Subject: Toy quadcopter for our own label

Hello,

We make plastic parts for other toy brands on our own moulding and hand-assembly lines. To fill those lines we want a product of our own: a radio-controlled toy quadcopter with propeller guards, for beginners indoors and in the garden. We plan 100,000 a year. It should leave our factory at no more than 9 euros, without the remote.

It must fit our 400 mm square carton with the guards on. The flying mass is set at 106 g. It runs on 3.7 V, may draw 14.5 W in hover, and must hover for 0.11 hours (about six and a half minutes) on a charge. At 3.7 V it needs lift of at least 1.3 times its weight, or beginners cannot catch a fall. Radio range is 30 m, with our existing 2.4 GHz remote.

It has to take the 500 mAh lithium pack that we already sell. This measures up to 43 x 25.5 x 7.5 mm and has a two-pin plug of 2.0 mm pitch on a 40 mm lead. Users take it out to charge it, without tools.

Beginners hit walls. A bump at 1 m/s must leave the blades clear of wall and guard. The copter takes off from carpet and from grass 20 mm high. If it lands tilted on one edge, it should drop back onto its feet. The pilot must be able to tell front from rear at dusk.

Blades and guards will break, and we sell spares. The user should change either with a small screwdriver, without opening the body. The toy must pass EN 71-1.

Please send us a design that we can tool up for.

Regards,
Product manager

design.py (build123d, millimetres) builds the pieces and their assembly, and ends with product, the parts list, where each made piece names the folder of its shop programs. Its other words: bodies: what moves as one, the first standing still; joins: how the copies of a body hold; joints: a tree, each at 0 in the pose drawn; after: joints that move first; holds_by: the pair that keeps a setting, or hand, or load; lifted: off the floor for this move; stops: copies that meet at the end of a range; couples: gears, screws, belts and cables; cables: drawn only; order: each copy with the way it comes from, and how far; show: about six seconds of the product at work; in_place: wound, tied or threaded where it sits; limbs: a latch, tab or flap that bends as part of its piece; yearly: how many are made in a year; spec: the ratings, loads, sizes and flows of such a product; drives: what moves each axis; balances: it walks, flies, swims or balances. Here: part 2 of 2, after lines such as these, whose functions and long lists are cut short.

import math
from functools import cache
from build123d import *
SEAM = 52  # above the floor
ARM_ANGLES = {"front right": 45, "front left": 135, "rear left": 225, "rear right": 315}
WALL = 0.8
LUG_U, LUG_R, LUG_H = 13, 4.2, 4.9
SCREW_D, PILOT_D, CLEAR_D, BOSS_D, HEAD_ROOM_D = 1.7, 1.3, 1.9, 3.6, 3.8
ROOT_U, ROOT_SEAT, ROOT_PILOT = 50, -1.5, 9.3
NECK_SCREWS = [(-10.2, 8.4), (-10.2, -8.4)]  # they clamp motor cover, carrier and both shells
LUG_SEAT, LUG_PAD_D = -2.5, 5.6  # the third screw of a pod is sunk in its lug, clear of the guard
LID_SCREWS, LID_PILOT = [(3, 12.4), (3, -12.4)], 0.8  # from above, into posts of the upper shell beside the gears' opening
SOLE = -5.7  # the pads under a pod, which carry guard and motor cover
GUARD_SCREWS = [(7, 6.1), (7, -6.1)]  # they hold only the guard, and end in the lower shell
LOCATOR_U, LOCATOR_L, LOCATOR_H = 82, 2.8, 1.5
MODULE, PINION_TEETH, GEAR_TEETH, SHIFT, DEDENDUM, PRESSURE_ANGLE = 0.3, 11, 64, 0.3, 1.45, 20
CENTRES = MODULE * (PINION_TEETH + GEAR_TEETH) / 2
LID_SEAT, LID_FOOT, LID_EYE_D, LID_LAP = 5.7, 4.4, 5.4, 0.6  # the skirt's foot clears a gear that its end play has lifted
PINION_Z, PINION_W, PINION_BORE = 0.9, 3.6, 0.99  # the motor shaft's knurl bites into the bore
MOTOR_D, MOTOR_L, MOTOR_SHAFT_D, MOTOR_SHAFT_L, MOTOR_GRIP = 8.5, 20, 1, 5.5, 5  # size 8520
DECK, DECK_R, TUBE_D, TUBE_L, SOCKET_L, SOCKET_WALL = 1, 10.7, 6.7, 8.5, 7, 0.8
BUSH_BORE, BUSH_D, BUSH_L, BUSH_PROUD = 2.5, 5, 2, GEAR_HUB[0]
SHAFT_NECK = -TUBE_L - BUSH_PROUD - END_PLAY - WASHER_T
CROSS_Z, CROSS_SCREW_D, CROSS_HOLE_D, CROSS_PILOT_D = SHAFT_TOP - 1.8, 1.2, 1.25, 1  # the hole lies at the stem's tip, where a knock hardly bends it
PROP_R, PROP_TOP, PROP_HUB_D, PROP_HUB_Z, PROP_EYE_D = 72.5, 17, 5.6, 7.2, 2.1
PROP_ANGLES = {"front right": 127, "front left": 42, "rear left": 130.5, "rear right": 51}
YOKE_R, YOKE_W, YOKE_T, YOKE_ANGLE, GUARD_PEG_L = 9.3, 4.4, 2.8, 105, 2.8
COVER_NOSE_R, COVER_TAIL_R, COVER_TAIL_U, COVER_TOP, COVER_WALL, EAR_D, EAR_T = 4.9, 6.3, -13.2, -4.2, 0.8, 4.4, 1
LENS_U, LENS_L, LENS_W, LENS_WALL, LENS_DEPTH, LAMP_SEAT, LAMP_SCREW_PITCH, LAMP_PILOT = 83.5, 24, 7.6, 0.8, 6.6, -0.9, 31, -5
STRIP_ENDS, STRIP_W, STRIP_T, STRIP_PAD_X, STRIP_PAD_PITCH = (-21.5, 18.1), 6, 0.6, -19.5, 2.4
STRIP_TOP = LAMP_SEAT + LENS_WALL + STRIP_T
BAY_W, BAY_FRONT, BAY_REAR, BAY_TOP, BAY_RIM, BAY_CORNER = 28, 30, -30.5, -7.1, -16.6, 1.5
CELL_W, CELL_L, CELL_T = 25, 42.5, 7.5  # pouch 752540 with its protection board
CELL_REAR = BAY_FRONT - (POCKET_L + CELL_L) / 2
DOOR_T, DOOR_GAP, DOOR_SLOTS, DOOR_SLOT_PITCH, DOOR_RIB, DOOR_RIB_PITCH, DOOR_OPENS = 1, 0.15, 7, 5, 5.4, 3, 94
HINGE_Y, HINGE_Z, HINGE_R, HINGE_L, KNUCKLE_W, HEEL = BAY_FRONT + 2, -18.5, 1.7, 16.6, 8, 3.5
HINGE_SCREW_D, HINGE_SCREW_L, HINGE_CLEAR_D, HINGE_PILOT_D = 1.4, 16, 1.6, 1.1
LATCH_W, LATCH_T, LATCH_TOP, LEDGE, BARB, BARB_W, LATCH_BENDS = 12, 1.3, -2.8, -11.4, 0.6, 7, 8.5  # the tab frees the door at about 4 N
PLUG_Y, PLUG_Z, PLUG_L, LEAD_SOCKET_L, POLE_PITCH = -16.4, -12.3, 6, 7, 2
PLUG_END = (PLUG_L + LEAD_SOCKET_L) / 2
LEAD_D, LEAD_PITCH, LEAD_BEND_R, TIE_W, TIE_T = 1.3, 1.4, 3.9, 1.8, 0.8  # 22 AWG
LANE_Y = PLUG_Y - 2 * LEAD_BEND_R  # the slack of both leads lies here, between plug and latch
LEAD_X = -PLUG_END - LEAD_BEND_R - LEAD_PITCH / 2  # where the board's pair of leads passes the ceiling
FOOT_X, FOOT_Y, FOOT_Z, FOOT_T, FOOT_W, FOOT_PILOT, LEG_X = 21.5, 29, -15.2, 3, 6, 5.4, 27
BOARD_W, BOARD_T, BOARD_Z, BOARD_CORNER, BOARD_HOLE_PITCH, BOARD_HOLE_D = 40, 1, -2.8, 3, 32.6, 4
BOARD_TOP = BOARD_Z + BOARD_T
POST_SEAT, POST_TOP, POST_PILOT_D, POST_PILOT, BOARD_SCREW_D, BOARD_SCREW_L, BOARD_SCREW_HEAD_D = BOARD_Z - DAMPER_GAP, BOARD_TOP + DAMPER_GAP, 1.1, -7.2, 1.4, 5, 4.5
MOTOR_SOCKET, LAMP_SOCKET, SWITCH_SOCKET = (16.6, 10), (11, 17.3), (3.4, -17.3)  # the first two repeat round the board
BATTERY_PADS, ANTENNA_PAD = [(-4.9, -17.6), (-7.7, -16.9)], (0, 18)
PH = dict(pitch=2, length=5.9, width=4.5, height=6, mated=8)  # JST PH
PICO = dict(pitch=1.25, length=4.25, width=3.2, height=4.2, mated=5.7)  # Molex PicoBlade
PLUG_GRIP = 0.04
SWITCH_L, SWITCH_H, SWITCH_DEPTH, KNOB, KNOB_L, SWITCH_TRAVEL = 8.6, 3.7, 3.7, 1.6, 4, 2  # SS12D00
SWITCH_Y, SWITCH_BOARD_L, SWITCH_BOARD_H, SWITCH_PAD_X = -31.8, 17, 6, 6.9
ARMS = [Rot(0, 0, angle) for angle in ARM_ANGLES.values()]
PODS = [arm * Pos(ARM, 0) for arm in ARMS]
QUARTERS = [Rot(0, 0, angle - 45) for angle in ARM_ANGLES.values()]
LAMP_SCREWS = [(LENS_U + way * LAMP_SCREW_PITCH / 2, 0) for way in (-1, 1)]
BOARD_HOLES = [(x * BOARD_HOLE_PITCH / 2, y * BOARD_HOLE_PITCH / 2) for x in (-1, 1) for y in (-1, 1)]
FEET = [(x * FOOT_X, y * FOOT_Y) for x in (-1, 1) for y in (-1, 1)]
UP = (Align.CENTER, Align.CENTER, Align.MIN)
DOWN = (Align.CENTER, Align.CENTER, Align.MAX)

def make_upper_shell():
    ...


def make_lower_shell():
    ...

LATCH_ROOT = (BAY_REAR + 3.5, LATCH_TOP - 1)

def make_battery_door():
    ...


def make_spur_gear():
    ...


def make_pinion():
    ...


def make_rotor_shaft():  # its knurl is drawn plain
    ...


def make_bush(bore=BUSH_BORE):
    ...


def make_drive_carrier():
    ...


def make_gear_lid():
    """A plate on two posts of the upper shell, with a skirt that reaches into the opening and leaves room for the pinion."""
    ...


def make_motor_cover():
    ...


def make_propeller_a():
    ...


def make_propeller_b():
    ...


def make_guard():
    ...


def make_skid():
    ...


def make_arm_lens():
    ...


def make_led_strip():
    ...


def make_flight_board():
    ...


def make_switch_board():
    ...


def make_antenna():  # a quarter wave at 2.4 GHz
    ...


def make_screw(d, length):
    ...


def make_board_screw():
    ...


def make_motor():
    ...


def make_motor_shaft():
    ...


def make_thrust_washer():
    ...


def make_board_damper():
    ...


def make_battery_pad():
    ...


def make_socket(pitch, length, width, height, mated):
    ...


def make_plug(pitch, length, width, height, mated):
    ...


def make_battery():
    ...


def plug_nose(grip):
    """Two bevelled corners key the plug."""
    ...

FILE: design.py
def make_battery_plug():
    with BuildPart() as plug:
        Box(PLUG_L, 3.8, 5.6, align=(Align.MIN, Align.CENTER, Align.CENTER))
        add(plug_nose(PLUG_GRIP))
    return plug.part


def make_lead_socket():
    with BuildPart() as socket:
        Box(LEAD_SOCKET_L, 3.8, 5.6, align=(Align.MAX, Align.CENTER, Align.CENTER))
        add(plug_nose(0), mode=Mode.SUBTRACT)
    return socket.part


def make_cable_tie():
    """Drawn tight round the battery lead, it bears on the bay's ceiling and keeps a pull off the solder."""
    with BuildPart() as tie:
        with BuildSketch():
            SlotCenterToCenter(LEAD_PITCH, LEAD_D + 2 * TIE_T)
            SlotCenterToCenter(LEAD_PITCH, LEAD_D, mode=Mode.SUBTRACT)
        extrude(amount=TIE_W)
        with Locations((0, -LEAD_D / 2 - TIE_T / 2)):
            Box(3.4, 3.2, 3, align=(Align.CENTER, Align.MAX, Align.MIN))
    return tie.part


def make_power_switch():
    with BuildPart() as switch:
        Box(SWITCH_L, SWITCH_H, SWITCH_DEPTH, align=UP)
        with Locations((0, 0, SWITCH_DEPTH)):
            Box(KNOB + SWITCH_TRAVEL, KNOB + 0.1, 2, align=DOWN, mode=Mode.SUBTRACT)
    return switch.part


def make_switch_knob():
    with BuildPart() as knob:
        with Locations((0, 0, SWITCH_DEPTH - 1.95)):
            Box(KNOB, KNOB, KNOB_L + 1.95, align=UP)
    return knob.part


# ---------------------------------------------------------------- places in the product

BODY = Pos(0, 0, SEAM)
ROTORS = list(ARM_ANGLES)
ARM_AT, POD_AT = [BODY * arm for arm in ARMS], [BODY * pod for pod in PODS]
PROP_AT = [pod * Rot(0, 0, PROP_ANGLES[name] - ARM_ANGLES[name]) for name, pod in zip(ROTORS, POD_AT)]
MOTOR_AT = [pod * Pos(-CENTRES, 0, -DECK) for pod in POD_AT]
MOTOR_SOCKET_AT = [BODY * quarter * Pos(*MOTOR_SOCKET, BOARD_TOP) * Rot(0, 0, 90) for quarter in QUARTERS]
SIGNAL_SOCKET_AT = [BODY * quarter * Pos(*LAMP_SOCKET, BOARD_TOP) for quarter in QUARTERS] + [BODY * Pos(*SWITCH_SOCKET, BOARD_TOP) * Rot(0, 0, 180)]
SWITCH_AT = BODY * Pos(0, SWITCH_Y) * Rot(90, 0, 0)
SHELL_SCREW_AT = [arm * Pos(ROOT_U, 0, ROOT_SEAT) for arm in ARM_AT] + [pod * Pos(LUG_U, 0, LUG_SEAT) for pod in POD_AT]
PLUG_AT = BODY * Pos(PLUG_L - PLUG_END, PLUG_Y, PLUG_Z) * Rot(0, 0, 180)
FROM_BELOW = Rot(180, 0, 0)

if __name__ == "__main__":
    guard, skid, cover, carrier, bush = make_guard(), make_skid(), make_motor_cover(), make_drive_carrier(), make_bush()
    propeller_a, propeller_b, gear, pinion, shaft = make_propeller_a(), make_propeller_b(), make_spur_gear(), make_pinion(), make_rotor_shaft()
    motor, motor_shaft, washer, damper = make_motor(), make_motor_shaft(), make_thrust_washer(), make_board_damper()
    lens, strip, gear_lid = make_arm_lens(), make_led_strip(), make_gear_lid()
    motor_socket, motor_plug, signal_socket, signal_plug = make_socket(**PH), make_plug(**PH), make_socket(**PICO), make_plug(**PICO)
    pod_screw, skid_screw, body_screw, lamp_screw = (make_screw(SCREW_D, length) for length in (10, 8, 6, 5))
    guard_screw, cross_screw, board_screw = make_screw(SCREW_D, 7), make_screw(CROSS_SCREW_D, 5), make_board_screw()
    assembly = Compound(children=[
        BODY * make_lower_shell(),  # Lower shell-1
        BODY * make_upper_shell(),  # Upper shell-1
        BODY * make_battery_door(),  # Battery door-1
        BODY * Pos(HINGE_L / 2, HINGE_Y, HINGE_Z) * Rot(0, 90, 0) * make_screw(HINGE_SCREW_D, HINGE_SCREW_L),  # Hinge screw-1
        *[pod * guard for pod in POD_AT],  # Guard
        *[BODY * Rot(0, 0, angle) * skid for angle in (0, 180)],  # Skid
        *[pod * cover for pod in POD_AT],  # Motor cover
        *[pod * carrier for pod in POD_AT],  # Drive carrier
        *[pod * Pos(0, 0, z) * bush for pod in POD_AT for z in (BUSH_PROUD - BUSH_L, -TUBE_L - BUSH_PROUD)],  # Bush
        *[place * motor for place in MOTOR_AT],  # Motor
        *[place * motor_shaft for place in MOTOR_AT],  # Motor shaft
        *[pod * Pos(-CENTRES, 0, PINION_Z) * pinion for pod in POD_AT],  # Pinion
        *[pod * Rot(0, 0, -180 / GEAR_TEETH) * gear for pod in POD_AT],  # Spur gear
        *[pod * gear_lid for pod in POD_AT],  # Gear lid
        *[pod * Pos(*place, LID_SEAT + WALL) * lamp_screw for pod in POD_AT for place in LID_SCREWS],  # Lid screw
        *[place * shaft for place in PROP_AT],  # Rotor shaft
        *[place * Pos(0, 0, SHAFT_NECK) * washer for place in PROP_AT],  # Thrust washer
        *[place * propeller_a for place in PROP_AT[1::2]],  # Propeller A
        *[place * propeller_b for place in PROP_AT[0::2]],  # Propeller B
        *[place * Pos(0, -PROP_HUB_D / 2, CROSS_Z) * Rot(90, 0, 0) * cross_screw for place in PROP_AT],  # Propeller screw
        *[arm * Pos(LENS_U, 0, LAMP_SEAT) * lens for arm in ARM_AT[:2]],  # Front lens
        *[arm * Pos(LENS_U, 0, LAMP_SEAT) * lens for arm in ARM_AT[2:]],  # Rear lens
        *[arm * Pos(LENS_U, 0, STRIP_TOP) * FROM_BELOW * strip for arm in ARM_AT],  # LED strip
        *[arm * Pos(*place, STRIP_TOP) * lamp_screw for arm in ARM_AT for place in LAMP_SCREWS],  # Lamp screw
        BODY * Pos(0, 0, BOARD_Z) * make_flight_board(),  # Flight board-1
        BODY * Pos(*ANTENNA_PAD, BOARD_TOP) * make_antenna(),  # Antenna-1
        *[BODY * Pos(*place, BOARD_Z) * damper for place in BOARD_HOLES],  # Board damper
        *[BODY * Pos(*place, POST_TOP) * board_screw for place in BOARD_HOLES],  # Board screw
        *[place * motor_socket for place in MOTOR_SOCKET_AT],  # Motor socket
        *[place * motor_plug for place in MOTOR_SOCKET_AT],  # Motor plug
        *[place * signal_socket for place in SIGNAL_SOCKET_AT],  # Signal socket
        *[place * signal_plug for place in SIGNAL_SOCKET_AT],  # Signal plug
        SWITCH_AT * Pos(0, 0, -BOARD_T) * make_switch_board(),  # Switch board-1
        SWITCH_AT * make_power_switch(),  # Power switch-1
        SWITCH_AT * Pos(-SWITCH_TRAVEL / 2, 0) * make_switch_knob(),  # Switch knob-1
        BODY * Pos(0, CELL_REAR, BAY_TOP - CELL_T) * make_battery(),  # Battery-1
        BODY * Pos(0, CELL_REAR + CELL_L / 2, BAY_RIM + DOOR_T) * make_battery_pad(),  # Battery pad-1
        PLUG_AT * make_battery_plug(),  # Battery plug-1
        PLUG_AT * make_lead_socket(),  # Lead socket-1
        BODY * Pos(LEAD_X, LANE_Y, BAY_TOP + WALL) * make_cable_tie(),  # Cable tie-1
        *[place * FROM_BELOW * body_screw for place in SHELL_SCREW_AT],  # Shell screw
        *[pod * Pos(*place, SOLE - EAR_T) * FROM_BELOW * pod_screw for pod in POD_AT for place in NECK_SCREWS],  # Pod screw
        *[pod * Pos(*place, SOLE - YOKE_T) * FROM_BELOW * guard_screw for pod in POD_AT for place in GUARD_SCREWS],  # Guard screw
        *[BODY * Pos(*place, FOOT_Z - FOOT_T) * FROM_BELOW * skid_screw for place in FEET],  # Skid screw
    ])


# ---------------------------------------------------------------- wiring

def spot(place, x, y, z):
    return [round(v, 3) for v in (place * Pos(x, y, z)).position]


def heading(place, x, y, z):
    return [round(v, 4) for v in ((place * Pos(x, y, z)).position - place.position).normalized()]


def wire(d, colour, *stops):
    """An insulated wire through stops of (frame of reference, point, direction)."""
    return {"d": d, "finish": f"{colour} plastic", "through": [["frame", spot(place, *point), heading(place, *way)] for place, point, way in stops]}


RISE, FALL, INWARD = (0, 0, 1), (0, 0, -1), (-1, 0, 0)


def into_plug(socket, size, side, arm, bend):
    """The last bend of a wire that comes in along an arm and drops into one pole of a plug."""
    pole = (arm.inverse() * socket * Pos(side * size["pitch"] / 2, 0, size["mated"])).position
    return [(arm, (pole.X + bend, pole.Y, pole.Z + bend), INWARD), (arm, tuple(pole), FALL)]


def motor_lead(k, side, colour):
    arm, pod, rear, bend, run = ARM_AT[k], POD_AT[k], -DECK - MOTOR_L, 3, 3.1
    riser = -CENTRES - 2 * bend
    return wire(0.8, colour, (pod, (-CENTRES, side, rear), FALL), (pod, (-CENTRES - bend, side, rear - bend), INWARD), (pod, (riser, side, rear), RISE),
                (pod, (riser, side / 2, run - bend), RISE), (pod, (riser - bend, side / 2, run), INWARD), (arm, (LAMP_SCREWS[1][0] - 3, side / 2, run), INWARD),
                (arm, (LOCATOR_U - 4, side / 2 - 3.6, run), INWARD), (arm, (ROOT_U, side / 2 - 4.6, 4), (-1, 0, 0.15)), *into_plug(MOTOR_SOCKET_AT[k], PH, side, arm, bend))


def lamp_lead(k, side, colour):
    arm, u, v, bend = ARM_AT[k], LENS_U + STRIP_PAD_X, side * STRIP_PAD_PITCH / 2, 2.4
    return wire(0.6, colour, (arm, (u, v, STRIP_TOP), RISE), (arm, (u - bend, v + 0.7, STRIP_TOP + bend), (-1, 0.3, 0)),
                (arm, (ROOT_U, 4.2 + side * 0.4, 4), (-1, 0, 0.1)), *into_plug(SIGNAL_SOCKET_AT[k], PICO, -side, arm, bend))


def switch_lead(side, colour):
    x, top, bend = SWITCH_SOCKET[0] + side * PICO["pitch"] / 2, BOARD_TOP + PICO["mated"], 2.4
    return wire(0.6, colour, (BODY, (side * SWITCH_PAD_X, SWITCH_Y + BOARD_T, 0), (0, 1, 0)), (BODY, ((side * SWITCH_PAD_X + x) / 2, -25, 3.2), (x - side * SWITCH_PAD_X, 5, 7)),
                (BODY, (x, SWITCH_SOCKET[1] - bend, top + bend), (0, 1, 0)), (BODY, (x, SWITCH_SOCKET[1], top), FALL))


def lead_slack(way, side, level):
    """The run along the lane toward way, and the half turn into that end of the mated plugs."""
    lane, pole, end = PLUG_Z + level * LEAD_PITCH, PLUG_Z + side * POLE_PITCH / 2, way * PLUG_END
    return [(BODY, (-end, LANE_Y, lane), (way, 0, 0)), (BODY, (end, LANE_Y, lane), (way, 0, 0)),
            (BODY, (end + way * LEAD_BEND_R, LANE_Y + LEAD_BEND_R, (lane + pole) / 2), (0, 2 * LEAD_BEND_R, pole - lane)), (BODY, (end, PLUG_Y, pole), (-way, 0, 0))]


def cell_lead(side, colour):
    """40 mm long; it lies in the lane's lower half."""
    x, level = PLUG_END + LEAD_BEND_R + LEAD_PITCH, side / 2 - 1.1
    z = PLUG_Z + level * LEAD_PITCH
    return wire(LEAD_D, colour, (BODY, (x, CELL_REAR, z + 1.2), (0, -1, -0.1)), (BODY, (x, LANE_Y + LEAD_BEND_R, z), (0, -1, 0)), (BODY, (x - LEAD_BEND_R, LANE_Y, z), INWARD),
                *lead_slack(-1, side, level))


def battery_lead(side, colour):
    """From its pad in a loop down through tie and ceiling. 31 mm are free below the tie, so the socket comes 21 mm clear of the bay."""
    (x, y), riser, loop = BATTERY_PADS[side < 0], LEAD_X + side * LEAD_PITCH / 2, 2
    over = (riser - x, LANE_Y - y, 0)
    return wire(LEAD_D, colour, (BODY, (x, y, BOARD_TOP), RISE), (BODY, (x, y, loop), RISE), (BODY, ((riser + x) / 2, (LANE_Y + y) / 2, loop + math.hypot(*over) / 2), over),
                (BODY, (riser, LANE_Y, loop), FALL), (BODY, (riser, LANE_Y, BAY_TOP + WALL), FALL), *lead_slack(1, side, side / 2 + 0.9))


# ---------------------------------------------------------------- product

def copies(name, *numbers):
    return [f"{name}-{number}" for number in numbers]


def put(names, way, travel=30):
    return {"put": names, "from": list(way), "travel": travel}


FOUR, EIGHT = range(1, 5), range(1, 9)
PROPELLERS = ["Propeller B-1", "Propeller A-1", "Propeller B-2", "Propeller A-2"]
LENSES = copies("Front lens", 1, 2) + copies("Rear lens", 1, 2)
SPIN = [1, -1, 1, -1]  # B turns anticlockwise from above, A clockwise
MOTOR_COLOURS = {1: ("red", "blue"), -1: ("white", "black")}  # a motor turns against its rotor; the clockwise ones have red and blue leads
GREEN, WHITE = "#5bb81e plastic", "#ece8e8 plastic"
MOTOR = "coreless brushed DC motor 8520, 8.5 x 20 mm, 3.7 V 2 A, 0.45 ohm, 1 mm shaft with a knurled end"  # the knurl is drawn plain
SWITCH = "slide switch SS12D00G4, 0.5 A"


def drive_steps(k):
    n = k + 1
    return [{"group": f"shaft {n}", "steps": [{"put": [f"Rotor shaft-{n}"]}, put([f"Thrust washer-{n}"], RISE)]},
            {"group": f"motor {n}", "steps": [{"put": [f"Motor-{n}", f"Motor shaft-{n}"]}, put([f"Pinion-{n}"], RISE, 10)]},
            {"group": f"drive {n}", "steps": [{"put": [f"Drive carrier-{n}"]}, put([f"Bush-{2 * n - 1}"], RISE, 10), put([f"Bush-{2 * n}"], FALL, 10),
                                              put([f"@shaft {n}"], FALL), put([f"Spur gear-{n}"], RISE), put([f"@motor {n}"], FALL)]},
            put([f"@drive {n}"], RISE, 45)]


def throttle(turns, seconds):
    return {"move": {f"{name} rotor": 360 * n for name, n in zip(ROTORS, turns)}, "seconds": seconds, "steady": True}


product = {
    "name": "Toy quadcopter with propeller guards",
    "yearly": 100000,
    "pieces": {
        "Lower shell": {"folder": "lower_shell", "material": "PP", "finish": GREEN},
        "Upper shell": {"folder": "upper_shell", "material": "PP", "finish": GREEN},
        "Battery door": {"folder": "battery_door", "material": "ABS", "finish": GREEN},
        "Motor cover": {"folder": "motor_cover", "material": "PP", "finish": GREEN},
        "Drive carrier": {"folder": "drive_carrier", "material": "PA6-GF30", "finish": "#3f8a1c plastic"},
        "Guard": {"folder": "guard", "material": "PP", "finish": WHITE},
        "Skid": {"folder": "skid", "material": "PP", "finish": WHITE},
        "Propeller A": {"folder": "propeller_a", "material": "PP", "finish": WHITE},
        "Propeller B": {"folder": "propeller_b", "material": "PP", "finish": WHITE},
        "Spur gear": {"folder": "spur_gear", "material": "PA6", "finish": "#a9b39c plastic"},
        "Gear lid": {"folder": "gear_lid", "material": "PP", "finish": GREEN},
        "Pinion": {"folder": "pinion", "material": "acetal (POM)", "finish": "#d8d4c8 plastic"},
        "Rotor shaft": {"folder": "rotor_shaft", "material": "cold-heading steel C10C", "finish": "blackened steel"},
        "Bush": {"folder": "bush", "material": "sintered bronze", "finish": "bronze"},
        "Front lens": {"folder": "arm_lens", "material": "PS", "finish": "clear red plastic"},
        "Rear lens": {"folder": "arm_lens", "material": "PS", "finish": "clear green plastic"},
        "LED strip": {"folder": "led_strip", "material": "FR4", "finish": "white plastic"},
        "Flight board": {"folder": "flight_board", "material": "FR4", "finish": "green plastic"},
        "Switch board": {"folder": "switch_board", "material": "FR4", "finish": "green plastic"},
        "Antenna": {"folder": "antenna", "material": "copper", "finish": "copper"},
        "Motor": {"bought": MOTOR, "material": "steel", "finish": "nickel steel", "grams": 4.75},
        "Motor shaft": {"bought": MOTOR, "material": "steel", "finish": "steel", "grams": 0.14},
        "Battery": {"bought": "lithium-polymer pouch cell 752540, 3.7 V 500 mAh 25C, with protection circuit and thermistor", "finish": "aluminium", "grams": 14},
        "Battery plug": {"bought": "2-pin battery plug, 2.0 mm pitch, solid pins, keyed, 9 A", "material": "PA6", "finish": "white plastic", "grams": 0.2},
        "Lead socket": {"bought": "2-pin in-line battery socket, 2.0 mm pitch, keyed, 9 A", "material": "PA6", "finish": "white plastic", "grams": 0.2},
        "Motor socket": {"bought": "JST PH 2-pin header B2B-PH-K, 2 A", "material": "PA6", "finish": "white plastic", "grams": 0.12},
        "Motor plug": {"bought": "JST PH 2-pin plug PHR-2, 2 A", "material": "PA6", "finish": "white plastic", "grams": 0.1},
        "Signal socket": {"bought": "Molex PicoBlade 2-pin header 53047-0210, 1 A", "material": "PA6", "finish": "ivory plastic", "grams": 0.05},
        "Signal plug": {"bought": "Molex PicoBlade 2-pin plug 51021-0200, 1 A", "material": "PA6", "finish": "ivory plastic", "grams": 0.03},
        "Power switch": {"bought": SWITCH, "material": "steel", "finish": "nickel steel", "grams": 0.25},
        "Switch knob": {"bought": SWITCH, "material": "PA6", "finish": "black plastic", "grams": 0.05},
        "Cable tie": {"bought": "miniature cable tie 71 x 1.8, cut flush", "material": "PA6", "finish": "ivory plastic", "grams": 0.06},
        "Battery pad": {"bought": "self-adhesive soft polyurethane foam pad 20 x 9 x 1.5", "material": "foam", "finish": "black rubber", "grams": 0.03},
        "Thrust washer": {"bought": "NYLON M2.5"},
        "Board damper": {"bought": "silicone damping grommet, bore 3, for a 4 mm hole in a 1 mm board", "material": "silicone", "finish": "black rubber", "grams": 0.06},
        "Propeller screw": {"bought": "TAPPING 1.2x5"},
        "Hinge screw": {"bought": "TAPPING 1.4x16"},
        "Lamp screw": {"bought": "TAPPING 1.7x5"},
        "Lid screw": {"bought": "TAPPING 1.7x5"},
        "Board screw": {"bought": "washer-head tapping screw PWA 1.4 x 5", "material": "steel", "finish": "zinc steel", "grams": 0.13,
                        "threads": [{"male": True, "d": BOARD_SCREW_D, "pitch": -0.63, "from": [0, 0, 0], "to": [0, 0, -BOARD_SCREW_L]}]},
        "Shell screw": {"bought": "TAPPING 1.7x6"},
        "Skid screw": {"bought": "TAPPING 1.7x8"},
        "Pod screw": {"bought": "TAPPING 1.7x10"},
        "Guard screw": {"bought": "TAPPING 1.7x7"},
    },
    "bodies": {
        "frame": ["Lower shell-1"],
        **{f"{name} rotor": [propeller, *(f"{piece}-{n}" for piece in ("Rotor shaft", "Spur gear", "Thrust washer", "Propeller screw"))] for name, propeller, n in zip(ROTORS, PROPELLERS, FOUR)},
        **{f"{name} motor": [f"Motor shaft-{n}", f"Pinion-{n}"] for name, n in zip(ROTORS, FOUR)},
        "door": ["Battery door-1", "Battery pad-1"],
        "knob": ["Switch knob-1"],
    },
    "joins": [
        *([f"Bush-{n}", f"Drive carrier-{(n + 1) // 2}", "press"] for n in EIGHT),
        *([f"{a}-{n}", f"{b}-{n}", "press"] for a, b in (("Motor", "Drive carrier"), ("Pinion", "Motor shaft"), ("Spur gear", "Rotor shaft"), ("Motor plug", "Motor socket")) for n in FOUR),
        *([f"Signal plug-{n}", f"Signal socket-{n}", "press"] for n in range(1, 6)),
        *([part, "Flight board-1", "solder"] for part in ["Antenna-1", *copies("Motor socket", *FOUR), *copies("Signal socket", *FOUR, 5)]),
        ["Power switch-1", "Switch board-1", "solder"],
        ["Battery plug-1", "Lead socket-1", "press"],
        ["Battery pad-1", "Battery door-1", "glue"],
    ],
    "joints": [  # a rotor is driven one way only, that of its axis
        *({"name": f"{name} rotor", "type": "hinge", "on": "frame", "moves": f"{name} rotor", "at": spot(pod, 0, 0, 0), "axis": [0, 0, spin]} for name, pod, spin in zip(ROTORS, POD_AT, SPIN)),
        *({"name": f"{name} motor", "type": "hinge", "on": "frame", "moves": f"{name} motor", "at": spot(motor, 0, 0, 0), "axis": [0, 0, spin]} for name, motor, spin in zip(ROTORS, MOTOR_AT, SPIN)),
        {"name": "door", "type": "hinge", "on": "frame", "moves": "door", "at": spot(BODY, 0, HINGE_Y, HINGE_Z), "axis": [1, 0, 0], "range": [0, DOOR_OPENS],
         "after": {"latch": LATCH_BENDS}, "holds_by": ["Battery door-1", "Lower shell-1"], "lifted": True},
        {"name": "power", "type": "slide", "on": "frame", "moves": "knob", "at": spot(SWITCH_AT, 0, 0, SWITCH_DEPTH), "axis": [1, 0, 0], "range": [0, SWITCH_TRAVEL], "holds_by": ["Switch knob-1", "Power switch-1"]},
    ],
    "limbs": [{"name": "latch", "of": "Battery door-1", "box": [[-LATCH_W / 2 - 0.4, BAY_REAR - 2, BAY_RIM - 3], [LATCH_W / 2 + 0.4, LATCH_ROOT[0] - 0.2, LATCH_TOP + 0.5]],
               "at": spot(BODY, 0, *LATCH_ROOT), "axis": [1, 0, 0], "range": [0, LATCH_BENDS]}],
    "stops": [{"joint": "door", "at": angle, "between": ["Battery door-1", "Lower shell-1"]} for angle in (0, DOOR_OPENS)]
    + [{"joint": "power", "at": end, "between": ["Switch knob-1", "Power switch-1"]} for end in (0, SWITCH_TRAVEL)],
    "couples": [{"follows": f"{name} motor", "drive": f"{name} rotor", "ratio": -GEAR_TEETH / PINION_TEETH, "between": [f"Pinion-{n}", f"Spur gear-{n}"]} for name, n in zip(ROTORS, FOUR)],
    # 0.69 mN m per ampere, less 0.15 A of no-load current, through 64 : 11 at 88 %. Hover takes 1.3 A (0.75 W in the winding); rated at 1.6 A (1.15 W), peak at the controller's limit of 2 A.
    # With 0.09 ohm in cell, leads, fuse and shunt, the rotors lift 1.5 times the weight at 3.7 V, and 1.6 times on a fresh cell.
    "drives": [{"joint": f"{name} rotor", "by": [f"Motor-{n}", f"Motor shaft-{n}"], "rated": 0.005, "peak": 0.0065, "speed": 5200 * 6, "brake": False} for name, n in zip(ROTORS, FOUR)],
    "balances": True,
    # VBAT, 3.7 V from the cell, 4 A in hover and 8 A at most: the cell's protection circuit, its leads, plug, battery lead, and a 10 A fuse and a 5 milliohm shunt on the flight board.
    # VSW (motors and lamps, 8 A) and VLOG (regulator, 40 mA), 3.7 V behind two high-side MOSFETs; the power switch gates both through its leads, so off cuts everything.
    # +3V0, 40 mA from the board's regulator: controller, six-axis sensor and radio, all on the flight board; the radio feeds the antenna.
    # Each motor, 1.3 A in hover and 2 A at most: its own low-side MOSFET and flyback diode, a PH plug and a pair of leads along its arm. There are no brakes or encoders.
    # The controller reads the shunt and holds the motors to their 2 A. A blocked rotor (6.5 A, 3 A more than its duty asks in hover) stops all four within 0.1 s, which warms it by 1 K.
    # Each LED strip, 22 mA: one shared low-side MOSFET, a PicoBlade plug and a pair of leads.
    "cables": [
        *(motor_lead(k, side, colour) for k in range(4) for side, colour in zip((-1, 1), MOTOR_COLOURS[SPIN[k]])),
        *(lead(side, colour) for lead in (switch_lead, cell_lead, battery_lead) for side, colour in ((1, "red"), (-1, "black"))),
        *(lamp_lead(k, side, colour) for k in range(4) for side, colour in ((1, "red"), (-1, "black"))),
    ],
    "order": [
        {"put": ["Lower shell-1"]},
        put(LENSES, RISE), put(copies("LED strip", *FOUR), RISE), put(copies("Lamp screw", *EIGHT), RISE),
        *(step for k in range(4) for step in drive_steps(k)),
        {"group": "board", "steps": [{"put": ["Flight board-1"]}, put(copies("Motor socket", *FOUR) + copies("Signal socket", *FOUR, 5) + ["Antenna-1"], RISE, 15),
                                     put(copies("Board damper", *FOUR), FALL, 10)]},
        put(["@board"], RISE), put(copies("Board screw", *FOUR), RISE),
        {"put": ["Cable tie-1"], "in_place": "tied"},
        {"group": "switch", "steps": [{"put": ["Switch board-1"]}, put(["Power switch-1", "Switch knob-1"], (0, -1, 0), 10)]},
        put(["@switch"], RISE), put(copies("Motor plug", *FOUR) + copies("Signal plug", *FOUR, 5), RISE),
        put(["Upper shell-1"], RISE, 40), put(copies("Shell screw", *EIGHT), FALL),
        put(copies("Motor cover", *FOUR), FALL, 40), put(copies("Pod screw", *EIGHT), FALL, 35),
        put(copies("Guard", *FOUR), FALL, 50), put(copies("Guard screw", *EIGHT), FALL, 35),
        put(["Battery-1"], FALL),
        # the socket comes in on the board's lead and the plug on the cell's; they are pushed together outside the bay and tucked in
        {"group": "battery plug", "steps": [{"put": ["Lead socket-1"]}, put(["Battery plug-1"], INWARD, 10)]}, put(["@battery plug"], FALL),
        {"group": "door", "steps": [{"put": ["Battery door-1"]}, put(["Battery pad-1"], RISE, 20)]}, put(["@door"], FALL), put(["Hinge screw-1"], (1, 0, 0), 40),
        put(copies("Skid", 1, 2), FALL), put(copies("Skid screw", *FOUR), FALL, 45),
        put(copies("Gear lid", *FOUR), RISE), put(copies("Lid screw", *EIGHT), RISE),
        put(PROPELLERS, RISE),
        *(put([f"Propeller screw-{n}"], heading(place, 0, -1, 0), 12) for n, place in zip(FOUR, PROP_AT)),
    ],
    "show": [{"move": {"power": SWITCH_TRAVEL}, "seconds": 0.5}, {"light": True, "seconds": 0.3},
             throttle((1, 1, 1, 1), 1), throttle((5, 5, 5, 5), 1.6), throttle((8, 8, 10, 10), 1.4), throttle((13, 11, 15, 13), 1.4)],
    "spec": {"size": [350, 350, None], "grams": 106, "volts": 3.7, "watts": 14.5, "run_hours": 0.11},
}
